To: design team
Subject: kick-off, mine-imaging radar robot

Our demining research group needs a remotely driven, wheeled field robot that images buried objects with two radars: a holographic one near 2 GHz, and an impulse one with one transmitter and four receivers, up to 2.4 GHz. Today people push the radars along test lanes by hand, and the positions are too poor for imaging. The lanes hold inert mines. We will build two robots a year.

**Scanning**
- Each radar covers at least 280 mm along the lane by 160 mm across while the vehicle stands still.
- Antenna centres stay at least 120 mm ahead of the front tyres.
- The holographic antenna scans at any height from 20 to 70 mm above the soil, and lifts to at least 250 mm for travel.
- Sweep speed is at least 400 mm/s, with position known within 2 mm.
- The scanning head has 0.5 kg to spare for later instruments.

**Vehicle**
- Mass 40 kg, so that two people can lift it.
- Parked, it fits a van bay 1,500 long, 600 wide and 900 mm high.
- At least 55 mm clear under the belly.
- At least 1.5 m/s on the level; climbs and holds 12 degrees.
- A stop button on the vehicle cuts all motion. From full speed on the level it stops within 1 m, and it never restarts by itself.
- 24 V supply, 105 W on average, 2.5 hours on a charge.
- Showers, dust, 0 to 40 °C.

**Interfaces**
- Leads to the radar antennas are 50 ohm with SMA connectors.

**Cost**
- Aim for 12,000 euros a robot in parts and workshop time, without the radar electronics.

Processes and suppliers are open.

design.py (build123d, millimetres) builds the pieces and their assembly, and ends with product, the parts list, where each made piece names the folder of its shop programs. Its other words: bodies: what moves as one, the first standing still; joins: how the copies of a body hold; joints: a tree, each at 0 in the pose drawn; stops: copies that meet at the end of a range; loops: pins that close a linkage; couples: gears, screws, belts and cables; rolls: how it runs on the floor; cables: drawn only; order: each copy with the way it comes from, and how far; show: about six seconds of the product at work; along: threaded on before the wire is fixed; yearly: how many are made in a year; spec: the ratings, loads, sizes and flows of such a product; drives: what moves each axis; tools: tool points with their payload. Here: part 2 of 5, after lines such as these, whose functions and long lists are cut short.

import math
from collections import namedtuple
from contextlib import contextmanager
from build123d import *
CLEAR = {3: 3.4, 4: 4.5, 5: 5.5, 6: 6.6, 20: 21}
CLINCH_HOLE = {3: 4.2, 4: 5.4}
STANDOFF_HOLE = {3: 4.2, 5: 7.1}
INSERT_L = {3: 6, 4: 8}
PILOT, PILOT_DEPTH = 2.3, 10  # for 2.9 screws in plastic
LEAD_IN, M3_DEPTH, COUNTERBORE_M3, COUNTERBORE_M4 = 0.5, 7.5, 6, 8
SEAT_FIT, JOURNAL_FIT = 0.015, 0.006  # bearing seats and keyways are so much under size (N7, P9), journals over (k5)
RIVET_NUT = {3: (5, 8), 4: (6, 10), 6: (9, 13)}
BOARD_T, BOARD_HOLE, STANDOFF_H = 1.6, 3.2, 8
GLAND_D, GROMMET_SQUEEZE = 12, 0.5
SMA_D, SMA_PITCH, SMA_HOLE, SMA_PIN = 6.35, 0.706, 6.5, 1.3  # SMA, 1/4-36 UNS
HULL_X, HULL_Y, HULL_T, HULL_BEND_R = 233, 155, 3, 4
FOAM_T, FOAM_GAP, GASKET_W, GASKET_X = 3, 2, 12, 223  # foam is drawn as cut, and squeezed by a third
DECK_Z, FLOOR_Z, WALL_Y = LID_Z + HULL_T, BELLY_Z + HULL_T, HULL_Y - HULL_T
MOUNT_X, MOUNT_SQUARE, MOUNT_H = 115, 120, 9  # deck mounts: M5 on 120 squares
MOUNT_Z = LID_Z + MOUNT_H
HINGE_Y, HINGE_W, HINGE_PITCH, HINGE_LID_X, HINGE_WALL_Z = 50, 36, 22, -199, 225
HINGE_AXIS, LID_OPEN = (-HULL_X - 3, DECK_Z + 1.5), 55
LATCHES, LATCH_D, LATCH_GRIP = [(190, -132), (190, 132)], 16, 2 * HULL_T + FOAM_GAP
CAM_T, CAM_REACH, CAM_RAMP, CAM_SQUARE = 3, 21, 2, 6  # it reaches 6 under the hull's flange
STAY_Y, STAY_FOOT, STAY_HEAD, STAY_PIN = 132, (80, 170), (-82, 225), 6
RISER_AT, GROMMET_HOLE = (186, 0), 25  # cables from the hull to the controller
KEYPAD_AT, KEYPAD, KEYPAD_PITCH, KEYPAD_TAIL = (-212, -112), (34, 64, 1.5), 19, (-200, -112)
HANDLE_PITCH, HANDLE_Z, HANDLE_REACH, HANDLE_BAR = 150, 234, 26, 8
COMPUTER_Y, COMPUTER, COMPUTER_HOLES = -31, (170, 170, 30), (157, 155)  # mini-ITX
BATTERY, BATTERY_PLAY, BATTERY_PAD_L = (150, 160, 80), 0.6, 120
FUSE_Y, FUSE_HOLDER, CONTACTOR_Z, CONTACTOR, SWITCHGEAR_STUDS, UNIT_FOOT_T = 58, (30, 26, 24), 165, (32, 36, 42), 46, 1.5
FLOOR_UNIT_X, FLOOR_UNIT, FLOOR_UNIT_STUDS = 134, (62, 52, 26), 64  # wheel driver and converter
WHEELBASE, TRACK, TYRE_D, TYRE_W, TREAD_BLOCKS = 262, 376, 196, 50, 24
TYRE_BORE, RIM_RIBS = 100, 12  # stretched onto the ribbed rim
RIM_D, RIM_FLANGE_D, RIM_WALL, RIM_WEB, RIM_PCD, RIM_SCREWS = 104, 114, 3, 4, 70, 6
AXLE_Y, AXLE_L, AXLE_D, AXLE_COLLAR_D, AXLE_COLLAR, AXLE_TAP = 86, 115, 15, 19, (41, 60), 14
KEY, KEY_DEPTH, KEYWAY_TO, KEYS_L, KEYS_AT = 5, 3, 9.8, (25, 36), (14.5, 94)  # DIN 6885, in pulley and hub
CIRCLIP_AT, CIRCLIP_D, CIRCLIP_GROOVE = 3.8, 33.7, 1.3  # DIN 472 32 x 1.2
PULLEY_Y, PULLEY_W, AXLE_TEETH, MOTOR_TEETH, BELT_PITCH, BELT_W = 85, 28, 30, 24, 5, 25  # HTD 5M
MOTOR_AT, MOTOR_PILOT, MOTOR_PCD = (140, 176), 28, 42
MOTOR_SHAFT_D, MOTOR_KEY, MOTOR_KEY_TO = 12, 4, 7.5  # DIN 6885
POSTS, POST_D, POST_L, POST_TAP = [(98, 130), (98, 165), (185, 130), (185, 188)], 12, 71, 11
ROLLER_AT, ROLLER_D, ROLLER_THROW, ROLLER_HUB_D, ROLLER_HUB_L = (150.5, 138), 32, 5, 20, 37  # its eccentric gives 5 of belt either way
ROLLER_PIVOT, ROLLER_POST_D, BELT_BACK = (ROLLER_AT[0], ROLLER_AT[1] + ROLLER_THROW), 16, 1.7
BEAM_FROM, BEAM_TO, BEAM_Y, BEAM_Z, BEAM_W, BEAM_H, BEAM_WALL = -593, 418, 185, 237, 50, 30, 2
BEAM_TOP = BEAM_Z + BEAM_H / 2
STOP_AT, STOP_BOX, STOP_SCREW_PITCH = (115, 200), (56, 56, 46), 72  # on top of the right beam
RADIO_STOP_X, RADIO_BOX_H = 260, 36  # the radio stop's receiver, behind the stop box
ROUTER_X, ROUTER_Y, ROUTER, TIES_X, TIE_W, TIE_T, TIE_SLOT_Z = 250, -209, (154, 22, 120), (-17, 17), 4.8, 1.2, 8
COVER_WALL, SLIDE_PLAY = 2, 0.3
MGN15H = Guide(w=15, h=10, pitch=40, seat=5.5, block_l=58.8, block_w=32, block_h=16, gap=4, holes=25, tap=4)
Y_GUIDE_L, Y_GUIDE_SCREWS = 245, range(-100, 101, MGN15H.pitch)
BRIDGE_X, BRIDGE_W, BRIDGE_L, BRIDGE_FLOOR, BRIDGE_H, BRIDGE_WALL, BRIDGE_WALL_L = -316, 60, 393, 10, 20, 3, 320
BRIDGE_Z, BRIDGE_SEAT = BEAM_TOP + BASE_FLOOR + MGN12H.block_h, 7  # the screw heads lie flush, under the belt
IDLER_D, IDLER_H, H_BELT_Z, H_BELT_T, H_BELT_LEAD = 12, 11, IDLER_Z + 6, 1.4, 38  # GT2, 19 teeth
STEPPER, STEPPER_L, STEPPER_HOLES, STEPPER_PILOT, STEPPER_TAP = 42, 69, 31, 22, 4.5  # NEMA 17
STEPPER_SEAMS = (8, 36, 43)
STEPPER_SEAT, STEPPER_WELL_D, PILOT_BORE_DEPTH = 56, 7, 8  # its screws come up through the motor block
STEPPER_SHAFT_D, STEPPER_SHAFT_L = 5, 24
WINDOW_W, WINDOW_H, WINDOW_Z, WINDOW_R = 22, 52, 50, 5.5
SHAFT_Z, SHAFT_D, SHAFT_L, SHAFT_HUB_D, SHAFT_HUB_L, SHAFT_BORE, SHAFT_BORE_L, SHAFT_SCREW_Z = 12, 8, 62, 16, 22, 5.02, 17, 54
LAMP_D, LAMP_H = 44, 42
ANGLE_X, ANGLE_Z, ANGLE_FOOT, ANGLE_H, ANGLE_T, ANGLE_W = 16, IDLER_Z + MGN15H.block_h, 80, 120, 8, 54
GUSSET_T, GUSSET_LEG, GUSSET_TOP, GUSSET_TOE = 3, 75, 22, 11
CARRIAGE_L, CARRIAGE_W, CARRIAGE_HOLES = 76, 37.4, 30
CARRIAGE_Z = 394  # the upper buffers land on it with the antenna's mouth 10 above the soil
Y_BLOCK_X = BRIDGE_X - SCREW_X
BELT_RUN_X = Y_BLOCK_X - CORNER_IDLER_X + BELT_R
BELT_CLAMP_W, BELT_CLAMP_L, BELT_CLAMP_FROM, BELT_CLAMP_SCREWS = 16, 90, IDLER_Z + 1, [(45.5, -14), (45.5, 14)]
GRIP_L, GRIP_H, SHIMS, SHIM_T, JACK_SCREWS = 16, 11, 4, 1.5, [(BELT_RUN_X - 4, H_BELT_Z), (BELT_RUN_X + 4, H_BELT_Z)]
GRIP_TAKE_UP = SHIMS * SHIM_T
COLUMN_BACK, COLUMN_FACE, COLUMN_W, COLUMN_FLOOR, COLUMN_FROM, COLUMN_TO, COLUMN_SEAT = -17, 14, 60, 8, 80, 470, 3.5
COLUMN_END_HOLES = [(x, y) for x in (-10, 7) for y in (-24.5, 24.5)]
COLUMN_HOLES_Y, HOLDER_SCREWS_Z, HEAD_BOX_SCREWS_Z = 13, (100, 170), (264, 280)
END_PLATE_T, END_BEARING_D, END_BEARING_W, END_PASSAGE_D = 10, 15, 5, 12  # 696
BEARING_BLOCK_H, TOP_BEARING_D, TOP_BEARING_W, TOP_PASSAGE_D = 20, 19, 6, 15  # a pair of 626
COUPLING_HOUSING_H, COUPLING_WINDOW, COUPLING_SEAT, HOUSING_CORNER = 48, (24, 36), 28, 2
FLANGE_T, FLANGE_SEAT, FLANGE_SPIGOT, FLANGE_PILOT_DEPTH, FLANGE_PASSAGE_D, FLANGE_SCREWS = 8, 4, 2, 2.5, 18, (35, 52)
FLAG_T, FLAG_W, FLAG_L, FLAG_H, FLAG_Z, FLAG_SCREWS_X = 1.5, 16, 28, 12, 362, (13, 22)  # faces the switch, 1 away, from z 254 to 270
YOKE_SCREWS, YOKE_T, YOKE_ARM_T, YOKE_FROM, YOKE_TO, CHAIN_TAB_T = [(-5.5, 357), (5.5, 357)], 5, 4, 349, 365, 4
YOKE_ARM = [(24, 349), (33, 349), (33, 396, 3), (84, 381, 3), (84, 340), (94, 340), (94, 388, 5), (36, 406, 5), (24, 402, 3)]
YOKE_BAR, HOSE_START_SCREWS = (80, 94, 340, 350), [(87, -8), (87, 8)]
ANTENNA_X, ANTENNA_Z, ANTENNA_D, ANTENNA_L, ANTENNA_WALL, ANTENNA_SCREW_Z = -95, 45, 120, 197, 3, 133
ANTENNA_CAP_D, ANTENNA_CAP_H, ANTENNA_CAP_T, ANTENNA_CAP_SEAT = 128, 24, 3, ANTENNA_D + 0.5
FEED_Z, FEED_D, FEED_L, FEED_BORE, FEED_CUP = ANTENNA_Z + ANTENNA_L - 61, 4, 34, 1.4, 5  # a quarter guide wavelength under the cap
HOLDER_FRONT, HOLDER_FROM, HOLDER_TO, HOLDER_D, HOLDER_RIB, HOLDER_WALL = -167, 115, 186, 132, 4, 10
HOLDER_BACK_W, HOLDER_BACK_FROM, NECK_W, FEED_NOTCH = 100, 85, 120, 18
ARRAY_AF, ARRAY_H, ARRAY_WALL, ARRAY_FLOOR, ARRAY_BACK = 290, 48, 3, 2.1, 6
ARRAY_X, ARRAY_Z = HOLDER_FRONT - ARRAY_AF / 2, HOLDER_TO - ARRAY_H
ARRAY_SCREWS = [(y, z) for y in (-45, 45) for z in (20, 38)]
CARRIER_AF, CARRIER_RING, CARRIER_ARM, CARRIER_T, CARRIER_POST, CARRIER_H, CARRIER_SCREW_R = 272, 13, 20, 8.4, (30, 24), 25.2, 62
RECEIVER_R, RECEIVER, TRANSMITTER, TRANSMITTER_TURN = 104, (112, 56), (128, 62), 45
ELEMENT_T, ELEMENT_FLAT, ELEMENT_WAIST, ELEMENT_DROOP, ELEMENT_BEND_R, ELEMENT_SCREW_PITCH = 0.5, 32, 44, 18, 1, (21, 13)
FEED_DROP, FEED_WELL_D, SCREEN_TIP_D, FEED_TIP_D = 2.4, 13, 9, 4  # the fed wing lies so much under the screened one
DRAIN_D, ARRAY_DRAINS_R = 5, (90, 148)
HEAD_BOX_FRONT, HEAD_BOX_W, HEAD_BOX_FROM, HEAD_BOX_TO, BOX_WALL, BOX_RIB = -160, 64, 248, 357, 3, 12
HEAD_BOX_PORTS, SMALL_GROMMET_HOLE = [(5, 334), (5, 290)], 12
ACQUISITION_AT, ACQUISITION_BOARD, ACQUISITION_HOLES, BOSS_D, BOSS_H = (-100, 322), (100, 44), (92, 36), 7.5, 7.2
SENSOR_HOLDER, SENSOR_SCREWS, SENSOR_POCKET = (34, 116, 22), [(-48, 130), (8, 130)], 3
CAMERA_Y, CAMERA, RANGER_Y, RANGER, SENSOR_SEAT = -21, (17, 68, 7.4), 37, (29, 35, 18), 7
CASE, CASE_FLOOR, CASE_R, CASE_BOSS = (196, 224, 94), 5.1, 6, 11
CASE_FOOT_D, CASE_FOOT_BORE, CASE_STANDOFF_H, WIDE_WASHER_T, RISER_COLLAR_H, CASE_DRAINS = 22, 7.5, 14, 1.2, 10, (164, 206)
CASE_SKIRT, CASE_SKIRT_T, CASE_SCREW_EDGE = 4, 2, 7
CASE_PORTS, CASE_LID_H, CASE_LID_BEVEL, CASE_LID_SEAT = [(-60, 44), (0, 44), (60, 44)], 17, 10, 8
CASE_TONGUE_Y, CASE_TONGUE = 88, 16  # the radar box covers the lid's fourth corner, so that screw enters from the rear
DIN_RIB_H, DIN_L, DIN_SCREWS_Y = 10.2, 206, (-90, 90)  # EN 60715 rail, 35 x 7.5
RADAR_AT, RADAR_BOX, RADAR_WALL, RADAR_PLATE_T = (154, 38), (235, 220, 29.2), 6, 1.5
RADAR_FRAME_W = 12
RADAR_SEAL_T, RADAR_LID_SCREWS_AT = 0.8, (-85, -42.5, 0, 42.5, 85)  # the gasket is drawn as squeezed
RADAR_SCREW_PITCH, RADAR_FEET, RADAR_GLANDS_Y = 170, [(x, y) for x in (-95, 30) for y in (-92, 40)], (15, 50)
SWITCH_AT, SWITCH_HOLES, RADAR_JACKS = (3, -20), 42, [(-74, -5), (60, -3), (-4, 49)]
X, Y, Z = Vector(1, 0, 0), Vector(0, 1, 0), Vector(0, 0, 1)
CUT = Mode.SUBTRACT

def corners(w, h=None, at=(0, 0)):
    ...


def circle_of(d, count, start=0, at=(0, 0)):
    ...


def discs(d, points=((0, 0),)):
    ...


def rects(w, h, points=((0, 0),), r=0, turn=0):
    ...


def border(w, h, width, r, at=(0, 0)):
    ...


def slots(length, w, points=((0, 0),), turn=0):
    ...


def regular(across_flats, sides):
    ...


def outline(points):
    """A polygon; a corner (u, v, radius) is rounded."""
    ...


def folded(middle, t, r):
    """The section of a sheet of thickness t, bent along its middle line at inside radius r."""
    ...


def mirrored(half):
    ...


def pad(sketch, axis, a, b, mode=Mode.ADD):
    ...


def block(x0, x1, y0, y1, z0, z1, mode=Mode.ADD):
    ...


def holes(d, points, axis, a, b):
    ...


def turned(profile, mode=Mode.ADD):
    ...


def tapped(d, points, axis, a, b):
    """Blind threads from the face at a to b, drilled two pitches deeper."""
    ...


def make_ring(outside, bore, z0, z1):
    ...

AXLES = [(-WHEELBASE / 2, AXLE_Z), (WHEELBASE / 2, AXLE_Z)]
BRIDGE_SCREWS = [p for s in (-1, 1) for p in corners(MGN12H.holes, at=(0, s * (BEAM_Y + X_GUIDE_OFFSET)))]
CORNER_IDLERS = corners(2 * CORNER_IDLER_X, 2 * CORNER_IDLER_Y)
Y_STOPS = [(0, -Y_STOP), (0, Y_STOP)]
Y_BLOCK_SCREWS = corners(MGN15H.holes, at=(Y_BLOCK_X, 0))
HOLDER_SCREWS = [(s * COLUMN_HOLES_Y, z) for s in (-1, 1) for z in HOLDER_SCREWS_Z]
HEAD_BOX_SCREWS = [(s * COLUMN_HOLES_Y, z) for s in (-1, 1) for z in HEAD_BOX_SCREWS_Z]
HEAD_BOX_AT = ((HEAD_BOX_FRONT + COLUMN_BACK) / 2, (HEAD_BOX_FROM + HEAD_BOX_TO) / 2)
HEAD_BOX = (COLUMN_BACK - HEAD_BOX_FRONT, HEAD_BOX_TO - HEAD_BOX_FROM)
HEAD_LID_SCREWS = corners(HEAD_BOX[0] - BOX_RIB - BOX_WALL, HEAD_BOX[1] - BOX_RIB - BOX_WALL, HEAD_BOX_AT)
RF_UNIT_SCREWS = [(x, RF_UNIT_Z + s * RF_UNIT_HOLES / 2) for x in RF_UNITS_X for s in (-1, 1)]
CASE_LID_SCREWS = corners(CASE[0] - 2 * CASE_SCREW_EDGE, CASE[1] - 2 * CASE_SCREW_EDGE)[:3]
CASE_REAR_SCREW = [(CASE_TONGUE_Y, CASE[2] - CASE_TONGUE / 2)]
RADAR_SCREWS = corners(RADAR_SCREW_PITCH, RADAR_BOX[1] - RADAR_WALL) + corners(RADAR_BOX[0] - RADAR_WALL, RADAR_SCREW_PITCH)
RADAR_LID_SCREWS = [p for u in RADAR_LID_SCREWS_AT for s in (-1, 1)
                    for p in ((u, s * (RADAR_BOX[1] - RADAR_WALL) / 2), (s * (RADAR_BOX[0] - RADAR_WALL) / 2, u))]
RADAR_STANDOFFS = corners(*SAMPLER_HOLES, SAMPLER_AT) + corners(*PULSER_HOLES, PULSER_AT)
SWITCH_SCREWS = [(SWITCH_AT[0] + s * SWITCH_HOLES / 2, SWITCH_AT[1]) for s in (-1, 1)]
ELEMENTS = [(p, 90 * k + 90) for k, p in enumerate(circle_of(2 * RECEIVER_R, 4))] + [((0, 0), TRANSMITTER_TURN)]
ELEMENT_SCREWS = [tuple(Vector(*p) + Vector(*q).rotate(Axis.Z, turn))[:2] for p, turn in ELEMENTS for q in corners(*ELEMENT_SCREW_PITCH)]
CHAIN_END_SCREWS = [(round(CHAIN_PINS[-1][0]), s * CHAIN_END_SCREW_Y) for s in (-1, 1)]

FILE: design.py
def make_bridge():
    with BuildPart() as p:
        pad(rects(BRIDGE_W, BRIDGE_L), "Z", 0, BRIDGE_H)
        pad(rects(BRIDGE_W - 2 * BRIDGE_WALL, BRIDGE_L), "Z", BRIDGE_FLOOR, BRIDGE_H, CUT)
        for s in (-1, 1):
            block(-BRIDGE_W, BRIDGE_W, s * BRIDGE_WALL_L / 2, s * BRIDGE_L / 2, BRIDGE_FLOOR, BRIDGE_H, CUT)  # room for the idlers
        holes(CLEAR[3], BRIDGE_SCREWS, "Z", 0, BRIDGE_FLOOR)
        holes(COUNTERBORE_M3, BRIDGE_SCREWS, "Z", BRIDGE_SEAT, BRIDGE_FLOOR)
        holes(4, CORNER_IDLERS + Y_STOPS, "Z", 0, BRIDGE_FLOOR)
        holes(3, [(0, y) for y in Y_GUIDE_SCREWS], "Z", 0, BRIDGE_FLOOR)
    return p.part


# Carriage and column

def make_carriage_angle():
    x, z, w = ANGLE_X, ANGLE_Z, ANGLE_W / 2
    with BuildPart() as p:
        block(x, x + ANGLE_FOOT, -w, w, z, z + ANGLE_T)
        block(x, x + ANGLE_T, -w, w, z, z + ANGLE_H)
        holes(CLEAR[3], Y_BLOCK_SCREWS + BELT_CLAMP_SCREWS, "Z", z, z + ANGLE_T)
        holes(CLEAR[5], corners(CARRIAGE_HOLES, at=(0, CARRIAGE_Z)), "X", x, x + ANGLE_T)
        holes(4, YOKE_SCREWS, "X", x, x + ANGLE_T)
    return p.part


def make_gusset(side):
    shape = outline([(0, 0), (GUSSET_LEG, 0), (GUSSET_LEG, GUSSET_TOE, 2), (GUSSET_TOP, GUSSET_LEG, 2), (0, GUSSET_LEG)])
    with BuildPart() as p:
        pad(shape, "Y", -GUSSET_T / 2, GUSSET_T / 2)
        if side > 0:
            holes(CLINCH_HOLE[3], [(x, FLAG_Z - ANGLE_Z) for x in FLAG_SCREWS_X], "Y", -GUSSET_T, GUSSET_T)
    return p.part


def make_left_gusset():
    return make_gusset(-1)


def make_right_gusset():
    return make_gusset(1)


def make_home_flag():
    t = FLAG_T
    with BuildPart() as p:
        pad(folded([(t / 2, FLAG_H), (t / 2, t / 2), (FLAG_L, t / 2)], t, t), "Y", -FLAG_W / 2, FLAG_W / 2)
        pad(slots(CLEAR[3] + 2, CLEAR[3], [(x, 0) for x in FLAG_SCREWS_X]), "Z", 0, t, CUT)  # these set the gap to the switch
    return p.part


def make_belt_clamp():
    """Its ends stand clear of the carriage and take the screws that draw the belt grips in."""
    end = BELT_CLAMP_L / 2
    with BuildPart() as p:
        pad(rects(BELT_CLAMP_W, BELT_CLAMP_L, [(BELT_RUN_X, 0)]), "Z", BELT_CLAMP_FROM, ANGLE_Z)
        pad(rects(MGN15H.block_w + 1.4, MGN15H.block_l + 1.4, [(Y_BLOCK_X, 0)]), "Z", BELT_CLAMP_FROM, ANGLE_Z, CUT)
        holes(PILOT, BELT_CLAMP_SCREWS, "Z", BELT_CLAMP_FROM, ANGLE_Z)
        for s in (-1, 1):
            holes(4, JACK_SCREWS, "Y", s * end, s * (end - INSERT_L[3] - GRIP_TAKE_UP - 4))
    return p.part


def make_belt_grip():
    """The belt's end is pressed in from below, teeth to the rear; the bridge's floor then shuts the slot."""
    top = H_BELT_Z + 3.5
    with BuildPart() as p:
        pad(rects(BELT_CLAMP_W, GRIP_L, [(BELT_RUN_X, 0)]), "Z", BELT_CLAMP_FROM, BELT_CLAMP_FROM + GRIP_H)
        pad(rects(0.9, GRIP_L, [(BELT_RUN_X - 0.3, 0)]), "Z", BELT_CLAMP_FROM, top, CUT)
        pad(rects(1, 1.1, [(BELT_RUN_X + 0.4, y) for y in range(2 - GRIP_L // 2, GRIP_L // 2, 2)]), "Z", BELT_CLAMP_FROM, top, CUT)
        holes(CLEAR[3], JACK_SCREWS, "Y", -GRIP_L / 2, GRIP_L / 2)
    return p.part


def make_belt_shim():
    """Open below, so that it lifts out once the screws are eased."""
    with BuildPart() as p:
        pad(rects(BELT_CLAMP_W, GRIP_H, [(BELT_RUN_X, BELT_CLAMP_FROM + GRIP_H / 2)], 0.5), "Y", -SHIM_T / 2, SHIM_T / 2)
        pad(slots(GRIP_H + CLEAR[3], CLEAR[3], [(x, z - GRIP_H / 2) for x, z in JACK_SCREWS], 90), "Y", -SHIM_T, SHIM_T, CUT)
    return p.part


def make_column_end_plate():
    with BuildPart() as p:
        block(COLUMN_BACK, COLUMN_FACE, -COLUMN_W / 2, COLUMN_W / 2, -END_PLATE_T, 0)
        holes(END_BEARING_D - SEAT_FIT, [(0, 0)], "Z", -END_BEARING_W, 0)
        holes(END_PASSAGE_D, [(0, 0)], "Z", -END_PLATE_T, 0)
        holes(CLEAR[4], COLUMN_END_HOLES, "Z", -END_PLATE_T, 0)
    return p.part


def make_bearing_block():
    with BuildPart() as p:
        pad(rects(STEPPER, COLUMN_W, r=HOUSING_CORNER), "Z", 0, BEARING_BLOCK_H)
        holes(TOP_BEARING_D - SEAT_FIT, [(0, 0)], "Z", BEARING_BLOCK_H - 2 * TOP_BEARING_W, BEARING_BLOCK_H)
        holes(TOP_PASSAGE_D, [(0, 0)], "Z", 0, BEARING_BLOCK_H)
        holes(CLEAR[4], COLUMN_END_HOLES, "Z", 0, BEARING_BLOCK_H)
    return p.part


def make_coupling_housing():
    h = COUPLING_HOUSING_H
    with BuildPart() as p:
        pad(rects(STEPPER, COLUMN_W, r=HOUSING_CORNER), "Z", 0, h)
        pad(rects(*COUPLING_WINDOW, [(0, h / 2)], WINDOW_R), "X", -STEPPER / 2, STEPPER / 2, CUT)
        holes(STEPPER_PILOT + 0.1, [(0, 0)], "Z", h - PILOT_BORE_DEPTH, h)
        holes(TOP_PASSAGE_D, [(0, 0)], "Z", 0, h / 2)  # its rim rests on the bearings' outer rings, and carries the head
        holes(CLEAR[4], COLUMN_END_HOLES, "Z", 0, h)
        holes(COUNTERBORE_M4, COLUMN_END_HOLES, "Z", COUPLING_SEAT, h)
        tapped(3, corners(*FLANGE_SCREWS), "Z", h, h - M3_DEPTH)
    return p.part


def make_motor_flange():
    with BuildPart() as p:
        pad(rects(STEPPER, COLUMN_W, r=HOUSING_CORNER), "Z", 0, FLANGE_T)
        pad(discs(STEPPER_PILOT), "Z", -FLANGE_SPIGOT, 0)
        holes(STEPPER_PILOT + 0.1, [(0, 0)], "Z", FLANGE_T - FLANGE_PILOT_DEPTH, FLANGE_T)
        holes(FLANGE_PASSAGE_D, [(0, 0)], "Z", -FLANGE_SPIGOT, FLANGE_T)
        holes(CLEAR[3], corners(STEPPER_HOLES) + corners(*FLANGE_SCREWS), "Z", 0, FLANGE_T)
        holes(COUNTERBORE_M3, corners(STEPPER_HOLES), "Z", 0, FLANGE_SEAT)
    return p.part


def make_cable_yoke():
    x, w = ANGLE_X + ANGLE_T, ANGLE_W / 2 - 2.5
    with BuildPart() as p:
        block(x, x + YOKE_T, -w, w, YOKE_FROM, YOKE_TO)
        for s in (-1, 1):
            pad(outline(YOKE_ARM), "Y", s * (w - YOKE_ARM_T), s * w)
        block(*YOKE_BAR[:2], -w, w, *YOKE_BAR[2:])
        holes(CLEAR[4], YOKE_SCREWS, "X", x, x + YOKE_T)
        holes(PILOT, HOSE_START_SCREWS, "Z", *YOKE_BAR[2:])
    return p.part


# Head

HOLDER_FRONT_INSERTS = [(y, ARRAY_Z + z) for y, z in ARRAY_SCREWS] + SENSOR_SCREWS


def make_head_holder():
    r, antenna = HOLDER_D / 2, [(ANTENNA_X, 0)]
    half = [(HOLDER_FRONT, NECK_W / 2), (ANTENNA_X - 25, r + 1, 20), (ANTENNA_X + 45, r + 1, 20), (COLUMN_BACK, HOLDER_BACK_W / 2)]
    with BuildPart() as p:
        pad(discs(HOLDER_D, antenna), "Z", HOLDER_FROM, HOLDER_TO)
        for z in (HOLDER_FROM, ANTENNA_SCREW_Z + 7, ANTENNA_SCREW_Z + 28, HOLDER_TO - HOLDER_RIB):
            pad(outline(half + [(q[0], -q[1], *q[2:]) for q in half[::-1]]), "Z", z, z + HOLDER_RIB)
        block(HOLDER_FRONT, HOLDER_FRONT + HOLDER_WALL, -NECK_W / 2, NECK_W / 2, HOLDER_FROM, HOLDER_TO)
        pad(outline(mirrored([(COLUMN_W / 2, HOLDER_BACK_FROM), (HOLDER_BACK_W / 2, HOLDER_FROM), (HOLDER_BACK_W / 2, HOLDER_TO)])),
            "X", COLUMN_BACK - HOLDER_WALL, COLUMN_BACK)
        block(HOLDER_FRONT, COLUMN_BACK, -4, 4, HOLDER_FROM, HOLDER_TO)
        block(ANTENNA_X - 7, ANTENNA_X + 7, -r - 1, r + 1, HOLDER_FROM, ANTENNA_SCREW_Z + 7)  # seats of the antenna's screws
        holes(ANTENNA_D + 1, antenna, "Z", HOLDER_FROM, HOLDER_TO)
        pad(slots(2 * (HOLDER_TO - FEED_Z) + FEED_NOTCH, FEED_NOTCH, [(ANTENNA_X, HOLDER_TO)], 90), "Y", -r - 1, 0, CUT)
        holes(CLEAR[3], [(ANTENNA_X, ANTENNA_SCREW_Z)], "Y", -r - 1, r + 1)
        holes(5, HOLDER_SCREWS, "X", COLUMN_BACK - HOLDER_WALL, COLUMN_BACK)
        holes(5, HOLDER_FRONT_INSERTS, "X", HOLDER_FRONT, HOLDER_FRONT + HOLDER_WALL)
    return p.part


def make_antenna_tube():
    r = ANTENNA_D / 2
    with BuildPart() as p:
        turned([(r - ANTENNA_WALL, 0), (r, 0), (r, ANTENNA_L), (r - ANTENNA_WALL, ANTENNA_L)])
        holes(3, [(0, ANTENNA_SCREW_Z - ANTENNA_Z)], "Y", -r - 1, r + 1)
        holes(SMA_D, [(0, FEED_Z - ANTENNA_Z)], "Y", -r - 1, 0)
    return p.part


def make_antenna_cap():
    r, seat, rim, c = ANTENNA_CAP_D / 2, ANTENNA_CAP_SEAT / 2, ANTENNA_CAP_T - ANTENNA_CAP_H, LEAD_IN
    with BuildPart() as p:
        turned([(0, 0), (seat, 0), (seat, rim + c), (seat + c, rim), (r, rim), (r, ANTENNA_CAP_T - 1), (r - 1, ANTENNA_CAP_T), (0, ANTENNA_CAP_T)])
    return p.part


def make_feed_pin():
    with BuildPart() as p:
        pad(discs(FEED_D), "Z", -FEED_L, 0)
        holes(FEED_BORE, [(0, 0)], "Z", -FEED_CUP, 0)
    return p.part


def make_array_case():
    back = ARRAY_AF / 2
    with BuildPart() as p:
        pad(regular(ARRAY_AF, 8), "Z", 0, ARRAY_H)
        pad(regular(ARRAY_AF - 2 * ARRAY_WALL, 8), "Z", ARRAY_FLOOR, ARRAY_H, CUT)
        block(back - ARRAY_BACK, back, -NECK_W / 2, NECK_W / 2, 0, ARRAY_H)
        holes(CLEAR[4], ARRAY_SCREWS, "X", back - ARRAY_BACK, back)
        holes(CLEAR[3], circle_of(2 * CARRIER_SCREW_R, 4), "Z", 0, ARRAY_FLOOR)
        holes(DRAIN_D, circle_of(2 * ARRAY_DRAINS_R[0], 4, 45) + circle_of(2 * ARRAY_DRAINS_R[1], 8, 22.5)[1:7], "Z", 0, ARRAY_FLOOR)
    return p.part


def make_array_carrier():
    span = CARRIER_AF - CARRIER_RING
    with BuildPart() as p:
        pad(regular(CARRIER_AF, 8), "Z", 0, CARRIER_T)
        pad(regular(CARRIER_AF - 2 * CARRIER_RING, 8), "Z", 0, CARRIER_T, CUT)
        for turn in (0, 90):
            pad(rects(span, CARRIER_ARM, turn=turn), "Z", 0, CARRIER_T)
        for at, turn in ELEMENTS:
            pad(rects(*CARRIER_POST, [at], 3, turn), "Z", 0, CARRIER_H)
            pad(rects(*CARRIER_POST, circle_of(CARRIER_POST[0] - 2, 1, turn, at), turn=turn), "Z", CARRIER_H - FEED_DROP, CARRIER_H, CUT)
        holes(FEED_WELL_D, [at for at, _ in ELEMENTS], "Z", CARRIER_T, CARRIER_H)
        holes(PILOT, ELEMENT_SCREWS, "Z", CARRIER_H - FEED_DROP - PILOT_DEPTH, CARRIER_H)
        holes(PILOT, circle_of(2 * CARRIER_SCREW_R, 4), "Z", 0, CARRIER_T)
    return p.part


def make_wing(length, width, tip, hole):
    """Half a bow-tie dipole: a flat fan from the feed point, then an ellipse that droops.

    The element is soldered to the connector's body and the feed wing to its pin; the two don't touch.
    """
    half, waist, droop, t, r = ELEMENT_FLAT / 2, ELEMENT_WAIST, math.radians(ELEMENT_DROOP), ELEMENT_T, ELEMENT_BEND_R
    root = Location((half + r * math.sin(droop), 0, -r * (1 - math.cos(droop))), (0, ELEMENT_DROOP, 0))
    past = math.sqrt(1 - (waist / width) ** 2)
    reach = (length / 2 - half) / (1 + past)
    with BuildSketch() as wing:
        with Locations((reach * past, 0)):
            Ellipse(reach, width / 2)
        split(bisect_by=Plane.YZ)
    with BuildPart() as p:
        pad(outline([(0, -tip / 2), (half, -waist / 2), (half, waist / 2), (0, tip / 2)]), "Z", 0, t)
        pad(discs(tip), "Z", 0, t)
        revolve(Plane.YZ.offset(half) * rects(waist, t, [(0, t / 2)]), Axis((half, 0, -r), Y), ELEMENT_DROOP)
        extrude(root * wing.sketch, amount=t, dir=root.z_axis.direction)
        holes(hole, [(0, 0)], "Z", 0, t)
        holes(CLEAR[3], corners(*ELEMENT_SCREW_PITCH)[2:], "Z", 0, t)
    return p.part


def make_receiver_element():
    return make_wing(*RECEIVER, SCREEN_TIP_D, SMA_HOLE)


def make_receiver_feed_wing():
    return make_wing(*RECEIVER, FEED_TIP_D, FEED_BORE)


def make_transmitter_element():
    return make_wing(*TRANSMITTER, SCREEN_TIP_D, SMA_HOLE)


def make_transmitter_feed_wing():
    return make_wing(*TRANSMITTER, FEED_TIP_D, FEED_BORE)


def make_head_box():
    near, rim, floor = -HEAD_BOX_W / 2, HEAD_BOX_W / 2 - BOX_WALL, BOX_WALL - HEAD_BOX_W / 2
    bosses = corners(*ACQUISITION_HOLES, ACQUISITION_AT) + RF_UNIT_SCREWS
    chain_x = CHAIN_END_SCREWS[0][0]
    with BuildPart() as p:
        pad(rects(*HEAD_BOX, [HEAD_BOX_AT], 3), "Y", near, rim)
        pad(rects(HEAD_BOX[0] - 2 * BOX_WALL, HEAD_BOX[1] - 2 * BOX_WALL, [HEAD_BOX_AT]), "Y", floor, rim, CUT)
        pad(rects(BOX_RIB - BOX_WALL, BOX_RIB - BOX_WALL, HEAD_LID_SCREWS), "Y", floor, rim)
        block(COLUMN_BACK - 11, COLUMN_BACK, floor, rim, HEAD_BOX_SCREWS_Z[0] - 11, HEAD_BOX_SCREWS_Z[1] + 7)
        block(chain_x - 5, chain_x + 5, floor, rim, HEAD_BOX_TO - 9, HEAD_BOX_TO)
        pad(discs(BOSS_D, bosses), "Y", floor, floor + BOSS_H)
        pad(border(*HEAD_BOX, BOX_WALL, 3, HEAD_BOX_AT), "Y", rim - FOAM_GAP, rim, CUT)  # seat of the gasket
        holes(PILOT, bosses, "Y", floor - 1.5, floor + BOSS_H)
        holes(PILOT, HEAD_LID_SCREWS, "Y", rim - PILOT_DEPTH, rim)
        holes(5, HEAD_BOX_SCREWS, "X", COLUMN_BACK - INSERT_L[4] - 1, COLUMN_BACK)
        holes(4, CHAIN_END_SCREWS, "Z", HEAD_BOX_TO - INSERT_L[3] - 1, HEAD_BOX_TO)
        holes(SMALL_GROMMET_HOLE, HEAD_BOX_PORTS, "X", HEAD_BOX_FRONT, HEAD_BOX_FRONT + BOX_WALL)
    return p.part


def make_head_box_gasket():
    with BuildPart() as p:
        pad(border(*HEAD_BOX, BOX_WALL, 3), "Z", 0, FOAM_T)
    return p.part


def make_head_box_lid():
    with BuildPart() as p:
        pad(rects(*HEAD_BOX, [HEAD_BOX_AT], 3), "Y", 0, BOX_WALL)
        holes(CLEAR[3], HEAD_LID_SCREWS, "Y", 0, BOX_WALL)
    return p.part


def make_sensor_holder():
    depth, width, height = SENSOR_HOLDER
    screws = [(y, z - HOLDER_FROM) for y, z in SENSOR_SCREWS]
    with BuildPart() as p:
        pad(rects(depth, width, r=2), "Z", 0, height)
        for y, size in ((CAMERA_Y, CAMERA), (RANGER_Y, RANGER)):
            pad(rects(size[0] + 0.6, size[1] + 0.6, [(0, y)]), "Z", 0, SENSOR_POCKET, CUT)
            holes(CLEAR[3], [(0, y)], "Z", 0, height)
            holes(7, [(0, y)], "Z", SENSOR_SEAT, height)
        holes(CLEAR[4], screws, "X", -depth / 2, depth / 2)
        holes(8.5, screws, "X", -depth / 2, depth / 2 - 9)
    return p.part


# Controller housing and impulse radar box

def make_controller_housing():
    length, width, height = CASE
    riser = [(RISER_AT[0] - MOUNT_X, RISER_AT[1])]
    with BuildPart() as p:
        pad(rects(length, width, r=CASE_R), "Z", 0, height)
        pad(rects(length - 2 * BOX_WALL, width - 2 * BOX_WALL, r=CASE_R - BOX_WALL), "Z", CASE_FLOOR, height, CUT)
        pad(discs(CASE_BOSS, CASE_LID_SCREWS), "Z", CASE_FLOOR, height)
        pad(discs(GROMMET_HOLE + 2 * BOX_WALL, riser), "Z", CASE_FLOOR, CASE_FLOOR + RISER_COLLAR_H)  # keeps water out of the hull
        pad(rects(26, width), "Z", CASE_FLOOR, DIN_RIB_H)
        holes(PILOT, CASE_LID_SCREWS, "Z", height - PILOT_DEPTH, height)
        holes(PILOT, [(0, y) for y in DIN_SCREWS_Y], "Z", 0, DIN_RIB_H)
        holes(CASE_FOOT_BORE, corners(MOUNT_SQUARE), "Z", 0, CASE_FLOOR)  # the standoffs pass through, and take the screws' force
        holes(DRAIN_D, corners(*CASE_DRAINS), "Z", 0, CASE_FLOOR)
        holes(CLEAR[3], CASE_REAR_SCREW, "X", length / 2 - BOX_WALL, length / 2)
        holes(GROMMET_HOLE, riser, "Z", 0, CASE_FLOOR + RISER_COLLAR_H)
        holes(GROMMET_HOLE, CASE_PORTS, "X", -length / 2, BOX_WALL - length / 2)
    return p.part


def make_housing_foot():
    return make_ring(CASE_FOOT_D, CASE_FOOT_BORE, 0, MOUNT_Z - DECK_Z)


def make_controller_gasket():
    with BuildPart() as p:
        pad(border(*CASE[:2], BOX_WALL, CASE_R), "Z", 0, FOAM_T)
    return p.part


def make_controller_lid():
    length, width, _ = CASE
    over = SLIDE_PLAY + CASE_SKIRT_T
    eaves = rects(length + 2 * over, width + 2 * over, r=CASE_R + over)
    seat = (length + 2 * SLIDE_PLAY, width + 2 * SLIDE_PLAY)
    feet, heads = ([(RADAR_AT[0] - MOUNT_X + x, RADAR_AT[1] + y) for x, y in points] for points in (RADAR_FEET, RADAR_SCREWS))
    with BuildPart() as p:
        pad(eaves, "Z", -CASE_SKIRT, CASE_LID_H - CASE_LID_BEVEL)
        pad(rects(*seat, r=CASE_R + SLIDE_PLAY), "Z", -CASE_SKIRT, 0, CUT)
        pad(border(*seat, BOX_WALL + 2 * SLIDE_PLAY, CASE_R + SLIDE_PLAY), "Z", 0, FOAM_GAP, CUT)  # groove of the gasket
        loft([Plane.XY.offset(CASE_LID_H - CASE_LID_BEVEL) * eaves,
              Plane.XY.offset(CASE_LID_H) * rects(length - 1.6 * CASE_LID_BEVEL, width - 1.6 * CASE_LID_BEVEL, r=CASE_R)])
        pad(rects(length - 2 * CASE_BOSS, width - 2 * CASE_BOSS, r=CASE_R), "Z", 0, CASE_LID_H - BOX_WALL, CUT)
        pad(discs(BOSS_D + 1, feet), "Z", CASE_LID_H - PILOT_DEPTH, CASE_LID_H - BOX_WALL)
        pad(rects(CASE_TONGUE, CASE_TONGUE, [(CASE_TONGUE_Y, -CASE_TONGUE / 2)]), "X", length / 2 - CASE_BOSS, length / 2 - BOX_WALL - SLIDE_PLAY)
        holes(PILOT, [(CASE_TONGUE_Y, -CASE_TONGUE / 2)], "X", 0, length / 2)
        holes(PILOT, feet, "Z", 0, CASE_LID_H)
        holes(7, heads, "Z", CASE_LID_H - 1.8, CASE_LID_H)  # room for the heads of the radar box's screws
        holes(CLEAR[3], CASE_LID_SCREWS, "Z", 0, CASE_LID_H)
        pad(rects(2 * CASE_BOSS - 1, 2 * CASE_BOSS - 1, corners(length, width), 4), "Z", CASE_LID_SEAT, CASE_LID_H, CUT)
    return p.part


def make_radar_wall(length, glands=()):
    height = RADAR_BOX[2]
    screws = [(s * RADAR_SCREW_PITCH / 2, 0) for s in (-1, 1)]
    with BuildPart() as p:
        pad(rects(length, RADAR_WALL), "Z", 0, height)
        tapped(3, screws, "Z", 0, M3_DEPTH)
        tapped(3, [(x, 0) for x in RADAR_LID_SCREWS_AT], "Z", height, height - M3_DEPTH)
        if glands:
            holes(GLAND_D, [(x, RADAR_TOP / 2 - RADAR_PLATE_T) for x in glands], "Y", -RADAR_WALL / 2, RADAR_WALL / 2)
    return p.part


def make_radar_side_wall():
    return make_radar_wall(RADAR_BOX[0])


def make_radar_front_wall():
    return make_radar_wall(RADAR_BOX[1] - 2 * RADAR_WALL, RADAR_GLANDS_Y)


def make_radar_rear_wall():
    return make_radar_wall(RADAR_BOX[1] - 2 * RADAR_WALL)

def make_radar_floor():
    with BuildPart() as p:
        pad(rects(*RADAR_BOX[:2], r=1), "Z", 0, RADAR_PLATE_T)
        holes(CLEAR[3], RADAR_SCREWS + RADAR_FEET, "Z", 0, RADAR_PLATE_T)
        holes(STANDOFF_HOLE[3], RADAR_STANDOFFS, "Z", 0, RADAR_PLATE_T)
    return p.part


def make_radar_lid():
    with BuildPart() as p:
        pad(rects(*RADAR_BOX[:2], r=1), "Z", 0, RADAR_PLATE_T)
        holes(CLEAR[3], RADAR_LID_SCREWS, "Z", 0, RADAR_PLATE_T)
        holes(CLINCH_HOLE[3], SWITCH_SCREWS, "Z", 0, RADAR_PLATE_T)
        holes(SMA_HOLE, RADAR_JACKS, "Z", 0, RADAR_PLATE_T)
    return p.part


def make_radar_frame():
    with BuildPart() as p:
        pad(border(*RADAR_BOX[:2], RADAR_FRAME_W, 1), "Z", 0, RADAR_PLATE_T)
        holes(CLEAR[3], RADAR_LID_SCREWS, "Z", 0, RADAR_PLATE_T)
    return p.part


# Bought: fasteners and fittings

def make_cap_screw(d, length):
    head, key = {3: (5.5, 2.5), 4: (7, 3), 5: (8.5, 4), 6: (10, 5)}[d]
    with BuildPart() as p:
        turned([(0, -length), (0.38 * d, -length), (d / 2, 0.12 * d - length), (d / 2, 0), (head / 2, 0), (head / 2, 0.9 * d), (0.45 * head, d), (0, d)])
        pad(regular(key, 6), "Z", 0.45 * d, d, CUT)
    return p.part


def make_button_screw(d, length):
    head, key = {3: (5.7, 2), 4: (7.6, 2.5), 5: (9.5, 3), 6: (10.5, 4)}[d]
    with BuildPart() as p:
        turned([(0, -length), (0.38 * d, -length), (d / 2, 0.12 * d - length), (d / 2, 0), (head / 2, 0), (head / 2, 0.1 * d),
                (0.42 * head, 0.32 * d), (0.25 * head, 0.55 * d), (0, 0.55 * d)])
        pad(regular(key, 6), "Z", 0.15 * d, d, CUT)
    return p.part


def make_set_screw(d, length):
    with BuildPart() as p:
        turned([(0, -length), (0.38 * d, -length), (d / 2, 0.12 * d - length), (d / 2, 0), (0, 0)])
        pad(regular(d / 2, 6), "Z", -d / 2, 0, CUT)
    return p.part


def make_tapping_screw(length):
    with BuildPart() as p:
        turned([(0, -length), (0.3, -length), (1.45, 2.3 - length), (1.45, 0), (2.75, 0), (2.75, 1.4), (1.8, 2.4), (0, 2.4)])
        for turn in (0, 90):
            pad(rects(3, 0.7, turn=turn), "Z", 1.1, 2.4, CUT)
    return p.part


def make_nut(d, across_flats, height, collar=0):
    with BuildPart() as p:
        pad(regular(across_flats, 6), "Z", 0, height)
        r, c = across_flats / 2, 0.06 * across_flats
        turned([(0, 0), (r, 0), (1.2 * r, c), (1.2 * r, height - c), (r, height), (0, height)], Mode.INTERSECT)
        if collar:
            pad(discs(across_flats - 0.6), "Z", height, height + collar)
        holes(d, [(0, 0)], "Z", 0, height + collar)
    return p.part


def make_round(*profile):
    with BuildPart() as p:
        turned(list(profile))
    return p.part


def make_clinch_nut(d):
    body, height = {3: (6.3, 1.5), 4: (7.9, 2)}[d]
    return make_round((d / 2, -0.9), (CLINCH_HOLE[d] / 2, -0.9), (CLINCH_HOLE[d] / 2, 0), (body / 2, 0), (body / 2, height), (d / 2, height))


def make_rivet_nut(d):
    return make_ring(RIVET_NUT[d][0], d, -RIVET_NUT[d][1], 0)


def make_latch_body():
    r = LATCH_D / 2
    return make_round((4.03, 0.1 - LATCH_GRIP), (r, 0.1 - LATCH_GRIP), (r, 0), (r + 2, 0), (r + 2, 3, 1), (4.03, 3))


def make_latch_spindle():
    end = 0.1 - LATCH_GRIP - CAM_T
    with BuildPart() as p:
        pad(rects(CAM_SQUARE, CAM_SQUARE, r=1), "Z", end, -LATCH_GRIP)
        turned([(0, -LATCH_GRIP), (4, -LATCH_GRIP), (4, 3.1), (7, 3.1), (7, 5), (0, 5)])
        pad(regular(5, 6), "Z", 0, 5, CUT)  # the lid guards the belts, so it takes a key to open
        holes(4, [(0, 0)], "Z", end, end + 9)
    return p.part


def make_latch_cam():
    with BuildPart() as p:
        pad(outline(mirrored([(8, -CAM_T), (8, -CAM_RAMP), (3, 0)])), "X", -7, CAM_REACH)  # its ramps draw the lid down
        pad(outline([(CAM_REACH - 3.5, 0), (CAM_REACH, 0), (CAM_REACH, -CAM_RAMP)]), "Y", -8, 8, CUT)
        pad(rects(CAM_SQUARE + 0.1, CAM_SQUARE + 0.1), "Z", -CAM_T, 0, CUT)
    return p.part


def make_grommet(hole):
    r, bore = hole / 2, hole / 2 - 2
    return make_round((bore, -BOX_WALL - 1.5), (r + 0.8, -BOX_WALL - 1.5), (r + 0.8, -BOX_WALL), (r, -BOX_WALL),
                      (r, 0), (r + 2, 0), (r + 2, 1.5, 1), (bore, 1.5))


def make_sealing_grommet(hole, *leads):
    with BuildPart() as p:  # the lips close on thinner leads and grip them; drawn wide open
        add(make_grommet(hole))
        pad(discs(hole + 2 * GROMMET_SQUEEZE), "Z", -BOX_WALL, 0)
        for d, points in leads:
            holes(d, points, "Z", -BOX_WALL, 0)
    return p.part


def make_tie(w, h, r):
    with BuildPart() as p:
        pad(rects(w + 2, h + 2, r=r + 1), "Z", -1.25, 1.25)
        block(-2, 2, h / 2, h / 2 + 4, -2, 2)
        pad(rects(w, h, r=r), "Z", -2, 2, CUT)
    return p.part


def make_lead_clip():
    with BuildPart() as p:
        pad(rects(18, 24, r=2), "Z", 0, 2)
        block(-3, 3, -10, 10, 2, 16)
        block(-3, 3, -7.3, 7.3, 8, 14, CUT)
    return p.part


def make_gland():
    with BuildPart() as p:
        turned([(3, -8), (6, -8), (6, 5.5), (8.3, 5.5), (8.3, 16), (6, 22), (3, 22)])
        pad(regular(15, 6), "Z", 0, 3.5)
        holes(6, [(0, 0)], "Z", 0, 3.5)
    return p.part


def make_key(length):
    with BuildPart() as p:
        pad(slots(length, KEY, turn=90), "X", AXLE_D / 2 - KEY_DEPTH, AXLE_D / 2 - KEY_DEPTH + KEY)
    return p.part


def make_circlip():
    with BuildPart() as p:
        turned([(13.8, 0), (CIRCLIP_D / 2, 0), (CIRCLIP_D / 2, -1.2), (13.8, -1.2)])
        block(0, CIRCLIP_D, -4, 4, -1.2, 0, CUT)
    return p.part


# Bought: vehicle

def make_tyre():
    r, w = TYRE_D / 2, TYRE_W / 2
    half = [(TYRE_BORE / 2, w - RIM_WALL), (RIM_FLANGE_D / 2 + 1, w - RIM_WALL), (RIM_FLANGE_D / 2 + 10, w, 15), (r, w, 16)]
    with BuildPart() as p:
        turned(half + [(q[0], -q[1], *q[2:]) for q in half[::-1]])
        for s in (-1, 1):
            with Locations((0, 0, s * (w / 2 + 3))):
                with PolarLocations(r, TREAD_BLOCKS, s * 90 / TREAD_BLOCKS):
                    Box(14, 7, w, rotation=(0, -s * 18, 0), mode=CUT)
    return p.part


def pulley_radius(teeth):
    return teeth * BELT_PITCH / (2 * math.pi) - 0.57


def make_timing_pulley(teeth, bore, hub=0):
    r = pulley_radius(teeth)
    with BuildPart() as p:
        turned([(0, 0), (r + 3, 0), (r + 3, 1), (r, 1), (r, PULLEY_W - 1), (r + 3, PULLEY_W - 1), (r + 3, PULLEY_W), (0, PULLEY_W)])
        holes(3.2, circle_of(2 * r - 1.2, teeth), "Z", 1, PULLEY_W - 1)
        if hub:
            pad(discs(28), "Z", PULLEY_W, PULLEY_W + hub)
            holes(4, [(0, PULLEY_W + hub / 2)], "X", 0, 14)
            block(0, MOTOR_KEY_TO + 0.3, -MOTOR_KEY / 2, MOTOR_KEY / 2, 0, PULLEY_W + hub, CUT)
        else:
            block(0, KEYWAY_TO, -KEY / 2, KEY / 2, 0, PULLEY_W, CUT)
        holes(bore, [(0, 0)], "Z", 0, PULLEY_W + hub)
    return p.part


def belt_outline(over):
    wheels = [(Vector(*a), pulley_radius(AXLE_TEETH) + over) for a in AXLES]
    wheels += [(Vector(*ROLLER_AT), over - BELT_BACK - ROLLER_D / 2), (Vector(*MOTOR_AT), pulley_radius(MOTOR_TEETH) + over)]
    runs = []
    for (a, ra), (b, rb) in zip(wheels, wheels[1:] + wheels[:1]):
        along, lean = (b - a).normalized(), (ra - rb) / (b - a).length
        out = along * lean + along.cross(Z) * math.sqrt(1 - lean ** 2)
        runs.append((a + out * ra, b + out * rb))
    with BuildSketch() as s:
        with BuildLine():
            for (a, b), (c, _) in zip(runs, runs[1:] + runs[:1]):
                Line(a, b)
                TangentArc(b, c, tangent=b - a)
        make_face()
    return s.sketch


def make_wheel_belt():
    with BuildPart() as p:
        pad(belt_outline(BELT_BACK - 0.02), "Y", -BELT_W / 2, BELT_W / 2)
        pad(belt_outline(0.02), "Y", -BELT_W / 2, BELT_W / 2, CUT)
    return p.part


def make_roller_hub():
    """The eccentric, about the roller's axis; a spanner turns it by the hexagon."""
    r, a = ROLLER_HUB_D / 2, PULLEY_Y + (PULLEY_W - BELT_W) / 2 - WALL_Y + POST_L - 0.1
    b = a + BELT_W + 0.2
    with BuildPart() as p:
        turned([(0, 0), (r + 1, 0), (r + 1, a), (r, a), (r, b), (0, b)])
        pad(regular(22, 6), "Z", b, ROLLER_HUB_L)
        holes(6.2, [(0, -ROLLER_THROW)], "Z", 0, ROLLER_HUB_L)
    return p.part


def make_gearmotor():
    with BuildPart() as p:  # pilot, gearbox, motor, brake, encoder
        turned([(0, -20), (6.03, -20), (6.03, 3), (MOTOR_PILOT / 2, 3), (MOTOR_PILOT / 2, 0), (26, 0), (26, -55), (31.5, -55), (31.5, -160, 3),
                (26, -160), (26, -185), (22, -185), (22, -203, 2), (0, -203)])
        holes(5, circle_of(MOTOR_PCD, 4, 45), "Z", -10, 0)
    return p.part


def make_flatted_shaft(d, inside, length, flat):
    with BuildPart() as p:
        pad(discs(d), "Z", -inside, length)
        block(d / 2 - flat, d, -d, d, 8, length, CUT)
    return p.part


def make_gearmotor_shaft():
    with BuildPart() as p:
        pad(discs(MOTOR_SHAFT_D), "Z", -20, 46)
        pad(slots(36, MOTOR_KEY, [(0, 27)], 90), "X", 0, MOTOR_KEY_TO)
    return p.part


def make_battery():
    length, width, height = BATTERY
    with BuildPart() as p:
        pad(rects(length, width), "Z", 0, height)
        fillet(p.edges(), 4)
        block(40, 58, 50, 70, height, height + 26)  # keyed socket with its angled plug
        block(length / 2, length / 2 + 5, -68, -52, 51, 63)  # charging input
    return p.part


def make_switchgear(size):
    with BuildPart() as p:
        pad(rects(SWITCHGEAR_STUDS + 12, size[1], r=3), "Z", 0, UNIT_FOOT_T)
        pad(rects(*size[:2], r=2), "Z", 0, size[2])
        holes(CLEAR[4], circle_of(SWITCHGEAR_STUDS, 2), "Z", 0, UNIT_FOOT_T)
    return p.part


def make_stop_box():
    with BuildPart() as p:
        pad(rects(STOP_SCREW_PITCH + 14, 18, r=4), "Z", 0, BOX_WALL)
        pad(rects(*STOP_BOX[:2], r=6), "Z", 0, STOP_BOX[2])
        pad(discs(12, [(-16, 20), (16, 20)]), "X", 0, STOP_BOX[0] / 2 + 10)  # glands
        holes(22, [(0, 0)], "Z", STOP_BOX[2] - 22, STOP_BOX[2])
        holes(CLEAR[4], circle_of(STOP_SCREW_PITCH, 2), "Z", 0, BOX_WALL)
    return p.part


def make_radio_receiver():
    with BuildPart() as p:
        pad(rects(STOP_SCREW_PITCH + 14, 18, r=4), "Z", 0, BOX_WALL)
        pad(rects(*STOP_BOX[:2], r=6), "Z", 0, RADIO_BOX_H)
        pad(discs(12, [(16, 20)]), "X", 0, -STOP_BOX[0] / 2 - 10)  # gland
        holes(CLEAR[4], circle_of(STOP_SCREW_PITCH, 2), "Z", 0, BOX_WALL)
    return p.part


def make_keypad():
    rows = (-KEYPAD_PITCH, 0, KEYPAD_PITCH)
    with BuildPart() as p:
        pad(rects(*KEYPAD[:2], r=3), "Z", 0, KEYPAD[2])
        pad(discs(12, [(-7, y) for y in rows]), "Z", 0, KEYPAD[2] + 0.8)  # keys
        pad(discs(5, [(8, y) for y in rows]), "Z", 0, KEYPAD[2] + 0.5)  # lamps
    return p.part


def make_handle():
    outer, inner = (HANDLE_PITCH + HANDLE_BAR) / 2, (HANDLE_PITCH - HANDLE_BAR) / 2
    with BuildPart() as p:
        pad(outline(mirrored([(inner, HANDLE_REACH - HANDLE_BAR, 3), (inner, 0), (outer, 0), (outer, HANDLE_REACH, 10)])),
            "Y", -HANDLE_BAR / 2, HANDLE_BAR / 2)
        holes(4, circle_of(HANDLE_PITCH, 2), "Z", 0, 10)
    return p.part


def make_floor_unit(fins):
    length, width, height = FLOOR_UNIT
    with BuildPart() as p:
        pad(rects(length, FLOOR_UNIT_STUDS + 14, r=3), "Z", 0, UNIT_FOOT_T)
        pad(rects(length, width, r=2), "Z", 0, height)
        pad(rects(3, width, [(7 * (k - (fins - 1) / 2), 0) for k in range(fins)]), "Z", height - 6, height, CUT)
        holes(CLEAR[4], circle_of(FLOOR_UNIT_STUDS, 2, 90), "Z", 0, UNIT_FOOT_T)
    return p.part


def make_module(size, hole_pitch):
    """A bought board with its screening can or heat sink."""
    with BuildPart() as p:
        pad(rects(*size[:2]), "Z", 0, BOARD_T)
        pad(rects(hole_pitch[0] - 14, size[1] - 6, r=2), "Z", BOARD_T, size[2])
        holes(BOARD_HOLE, corners(*hole_pitch), "Z", 0, BOARD_T)
    return p.part


def make_computer():
    with BuildPart() as p:
        pad(rects(*COMPUTER[:2]), "Z", 0, BOARD_T)
        block(-45, 35, -40, 40, BOARD_T, COMPUTER[2])  # heat sink
        pad(rects(80, 4, [(-5, 8 * k) for k in range(-4, 5)]), "Z", 10, COMPUTER[2], CUT)
        block(60, 85, -68, 68, BOARD_T, 22)  # ports
        block(-72, -60, -60, 60, BOARD_T, 24)  # memory and radio cards
        holes(BOARD_HOLE, corners(*COMPUTER_HOLES), "Z", 0, BOARD_T)
    return p.part


def make_panel_button(d, head, height):
    return make_round((0, -22), (d / 2, -22), (d / 2, 0), (d / 2 + 2.5, 0), (d / 2 + 2.5, 3), (d / 2 - 3, 3), (d / 2 - 3, height / 2),
                      (head / 2, height / 2), (head / 2, height, height / 3), (0, height))


def make_hinge_wall_leaf():
    w = HINGE_W / 2
    with BuildPart() as p:
        block(-HULL_X - 2, -HULL_X, -w, w, HINGE_WALL_Z - 5, DECK_Z)
        pad(discs(6, [HINGE_AXIS]), "Y", -w, w)
        pad(rects(8, 7, [HINGE_AXIS]), "Y", -w / 2 - 0.1, w / 2 + 0.1, CUT)
        pad(discs(3, [HINGE_AXIS]), "Y", -w, w)
        holes(CLEAR[4], [(s * HINGE_PITCH / 2, HINGE_WALL_Z) for s in (-1, 1)], "X", -HULL_X - 2, -HULL_X)
    return p.part


def make_hinge_lid_leaf():
    w = HINGE_W / 2
    with BuildPart() as p:
        block(0.5 - HULL_X, HINGE_LID_X + 6, -w, w, DECK_Z, DECK_Z + 2)
        block(HINGE_AXIS[0], HINGE_LID_X, -w / 2, w / 2, DECK_Z, DECK_Z + 2)
        pad(discs(6, [HINGE_AXIS]), "Y", -w / 2, w / 2)
        holes(3.06, [HINGE_AXIS], "Y", -w, w)
        holes(CLEAR[4], [(HINGE_LID_X, s * HINGE_PITCH / 2) for s in (-1, 1)], "Z", DECK_Z, DECK_Z + 2)
    return p.part


STAY_L = math.dist(STAY_FOOT, STAY_HEAD)
STAY_HEAD_OPEN = Vector(*HINGE_AXIS) + (Vector(*STAY_HEAD) - Vector(*HINGE_AXIS)).rotate(Axis.Z, LID_OPEN)
STAY_STROKE = (STAY_HEAD_OPEN - Vector(*STAY_FOOT)).length - STAY_L


def stay_eye(z):
    pad(discs(12, [(0, z)]), "Y", -2.5, 2.5)
    holes(STAY_PIN + 0.06, [(0, z)], "Y", -2.5, 2.5)


def make_stay_tube():
    stop = 30 + STAY_STROKE
    with BuildPart() as p:
        turned([(0, 4), (2.4, 4), (2.4, 7), (5, 10), (5, stop + 16), (2.43, stop + 16), (2.43, stop), (4.03, stop), (4.03, 14), (0, 14)])
        stay_eye(0)
    return p.part


def make_stay_rod():
    with BuildPart() as p:
        turned([(0, 18), (4, 18), (4, 30), (2.4, 30), (2.4, STAY_L - 4), (0, STAY_L - 4)])
        stay_eye(STAY_L)
    return p.part


def make_stay_pivot(reach):
    r = STAY_PIN / 2
    return make_round((2, 0), (8, 0), (8, 2), (5, 2), (5, reach - 2.6), (r, reach - 2.6), (r, reach + 2.6), (4.5, reach + 2.6), (4.5, reach + 4),
                      (0, reach + 4), (0, 7.5), (2, 7.5))


def make_whip_antenna():
    return make_round((0, -9), (SMA_D / 2, -9), (SMA_D / 2, 0), (6, 0), (6, 26), (5, 28), (4, 135, 3), (0, 135))


def make_gps_antenna():
    return make_round((0, -9), (SMA_D / 2, -9), (SMA_D / 2, 0), (25, 0), (25, 15, 5), (0, 15))


def make_beam_plug():
    with BuildPart() as p:
        pad(rects(BEAM_W, BEAM_H, r=1), "Z", 0, 2)
        pad(rects(BEAM_W - 2 * BEAM_WALL + 0.08, BEAM_H - 2 * BEAM_WALL + 0.08, r=1), "Z", -12, 0)  # barbed fins, drawn as squeezed
        pad(rects(BEAM_W - 2 * BEAM_WALL - 4, BEAM_H - 2 * BEAM_WALL - 4), "Z", -12, 0, CUT)
    return p.part


def make_router():
    length, thick, height = ROUTER
    with BuildPart() as p:
        pad(outline([(-thick / 2, 0), (thick / 2, 0), (thick / 2, height * 0.6, 60), (-2, height, 3), (-thick / 2, height, 3)]), "X", -length / 2, length / 2)
        pad(rects(length, height, [(0, height / 2)], 6), "Y", -thick, thick, Mode.INTERSECT)
        pad(rects(TIE_W + 1, TIE_T + 1, [(x, TIE_SLOT_Z + (TIE_T + 1) / 2) for x in TIES_X]), "Y", -thick, thick, CUT)
        pad(rects(12, 14, [(-1, z) for z in (30, 48, 66, 84)]), "X", -length / 2, 8 - length / 2, CUT)  # sockets
    return p.part


def make_cable_tie():
    def loop(t):
        outer, inner, face = -BEAM_Y - BEAM_W / 2, -BEAM_Y + BEAM_W / 2, ROUTER_Y - ROUTER[1] / 2
        under, slot = BEAM_TOP - BEAM_H - t, BEAM_TOP + TIE_SLOT_Z + t
        return outline([(inner + t, under), (inner + t, BEAM_TOP + t), (face + ROUTER[1], slot), (face - t, slot),
                        (face - t, BEAM_TOP - t), (outer - t, under)])
    with BuildPart() as p:
        pad(loop(TIE_T), "X", -TIE_W / 2, TIE_W / 2)
        pad(loop(0), "X", -TIE_W / 2, TIE_W / 2, CUT)
    return p.part


# Bought: scanner

def make_guide_rail(size, start, end, hole):
    places = [(x, 0) for x in range(hole - 4 * size.pitch, int(end), size.pitch) if start + 5 < x < end - 5]
    with BuildPart() as p:
        block(start, end, -size.w / 2, size.w / 2, 0, size.h)
        pad(rects(2, 2, [(s * size.w / 2, 0.7 * size.h) for s in (-1, 1)]), "X", start, end, CUT)  # raceways
        holes(3.5, places, "Z", 0, size.h)
        holes(6, places, "Z", size.seat, size.h)
    return p.part


def make_guide_block(size):
    with BuildPart() as p:
        pad(rects(size.block_l, size.block_w), "Z", size.gap, size.block_h)
        pad(rects(size.block_l, size.w + 0.06), "Z", size.gap, size.h + 0.3, CUT)
        pad(rects(1.94, 1.94, [(s * size.w / 2, 0.7 * size.h) for s in (-1, 1)]), "X", -size.block_l / 2, size.block_l / 2)  # rows of balls
        holes(3, corners(size.holes), "Z", size.block_h - size.tap, size.block_h)
    return p.part


def make_idler(teeth=0):
    r = IDLER_D / 2
    with BuildPart() as p:
        turned([(3.53, 1.5), (r + 2, 1.5), (r + 2, 2.5), (r, 2.5), (r, 9.5), (r + 2, 9.5), (r + 2, 10.5), (3.53, 10.5)])
        if teeth:
            holes(1.2, circle_of(2 * r - 0.3, teeth), "Z", 2.5, 9.5)
    return p.part


def make_gantry_pulley():
    r, bore = H_BELT_LEAD / (2 * math.pi) - 0.25, SHAFT_D / 2 + 0.02
    with BuildPart() as p:
        turned([(bore, 1.5), (8, 1.5), (8, 2.5), (r, 2.5), (r, 9.5), (8, 9.5), (8, 17), (bore, 17)])
        holes(1.2, circle_of(2 * r - 0.3, H_BELT_LEAD // 2), "Z", 2.5, 9.5)
        holes(3, [(0, 13)], "X", 0, 8)
    return p.part


PLUG_FACE, PLUGS = STEPPER / 2 + 14, [(-8, STEPPER_L - 12), (8, STEPPER_L - 12)]


def make_stepper(brake=0):
    """Flange on z = 0, shaft down; the encoder cap has its sockets toward +x."""
    with BuildPart() as p:
        pad(rects(STEPPER, STEPPER), "Z", 0, STEPPER_L)
        chamfer(p.edges().filter_by(Axis.Z), 2)
        pad(discs(STEPPER_PILOT), "Z", -2, 0)
        for z in STEPPER_SEAMS:
            pad(border(STEPPER, STEPPER, 0.4, 0), "Z", z, z + 0.6, CUT)
        block(STEPPER / 2, PLUG_FACE, -15, 15, STEPPER_L - 25, STEPPER_L)
        holes(12, PLUGS, "X", PLUG_FACE - 8, PLUG_FACE)
        holes(STEPPER_SHAFT_D + 0.06, [(0, 0)], "Z", -2, 30)
        holes(3, corners(STEPPER_HOLES), "Z", 0, STEPPER_TAP)
        if brake:
            pad(discs(STEPPER - 2), "Z", STEPPER_L, STEPPER_L + brake)
            block(0, STEPPER / 2 + 10, -3, 3, STEPPER_L + 12, STEPPER_L + 17)  # release lever
    return p.part


def make_motor_plug(length):
    return make_round((0, -7), (6, -7), (6, 0), (7.5, 0), (7.5, length * 0.6), (4, length), (0, length))


def make_signal_lamp():
    r = LAMP_D / 2
    return make_round((0, 0), (r - 4, 0), (r - 1, LAMP_H - 3), (r, LAMP_H - 3), (r, LAMP_H, 1), (0, LAMP_H))
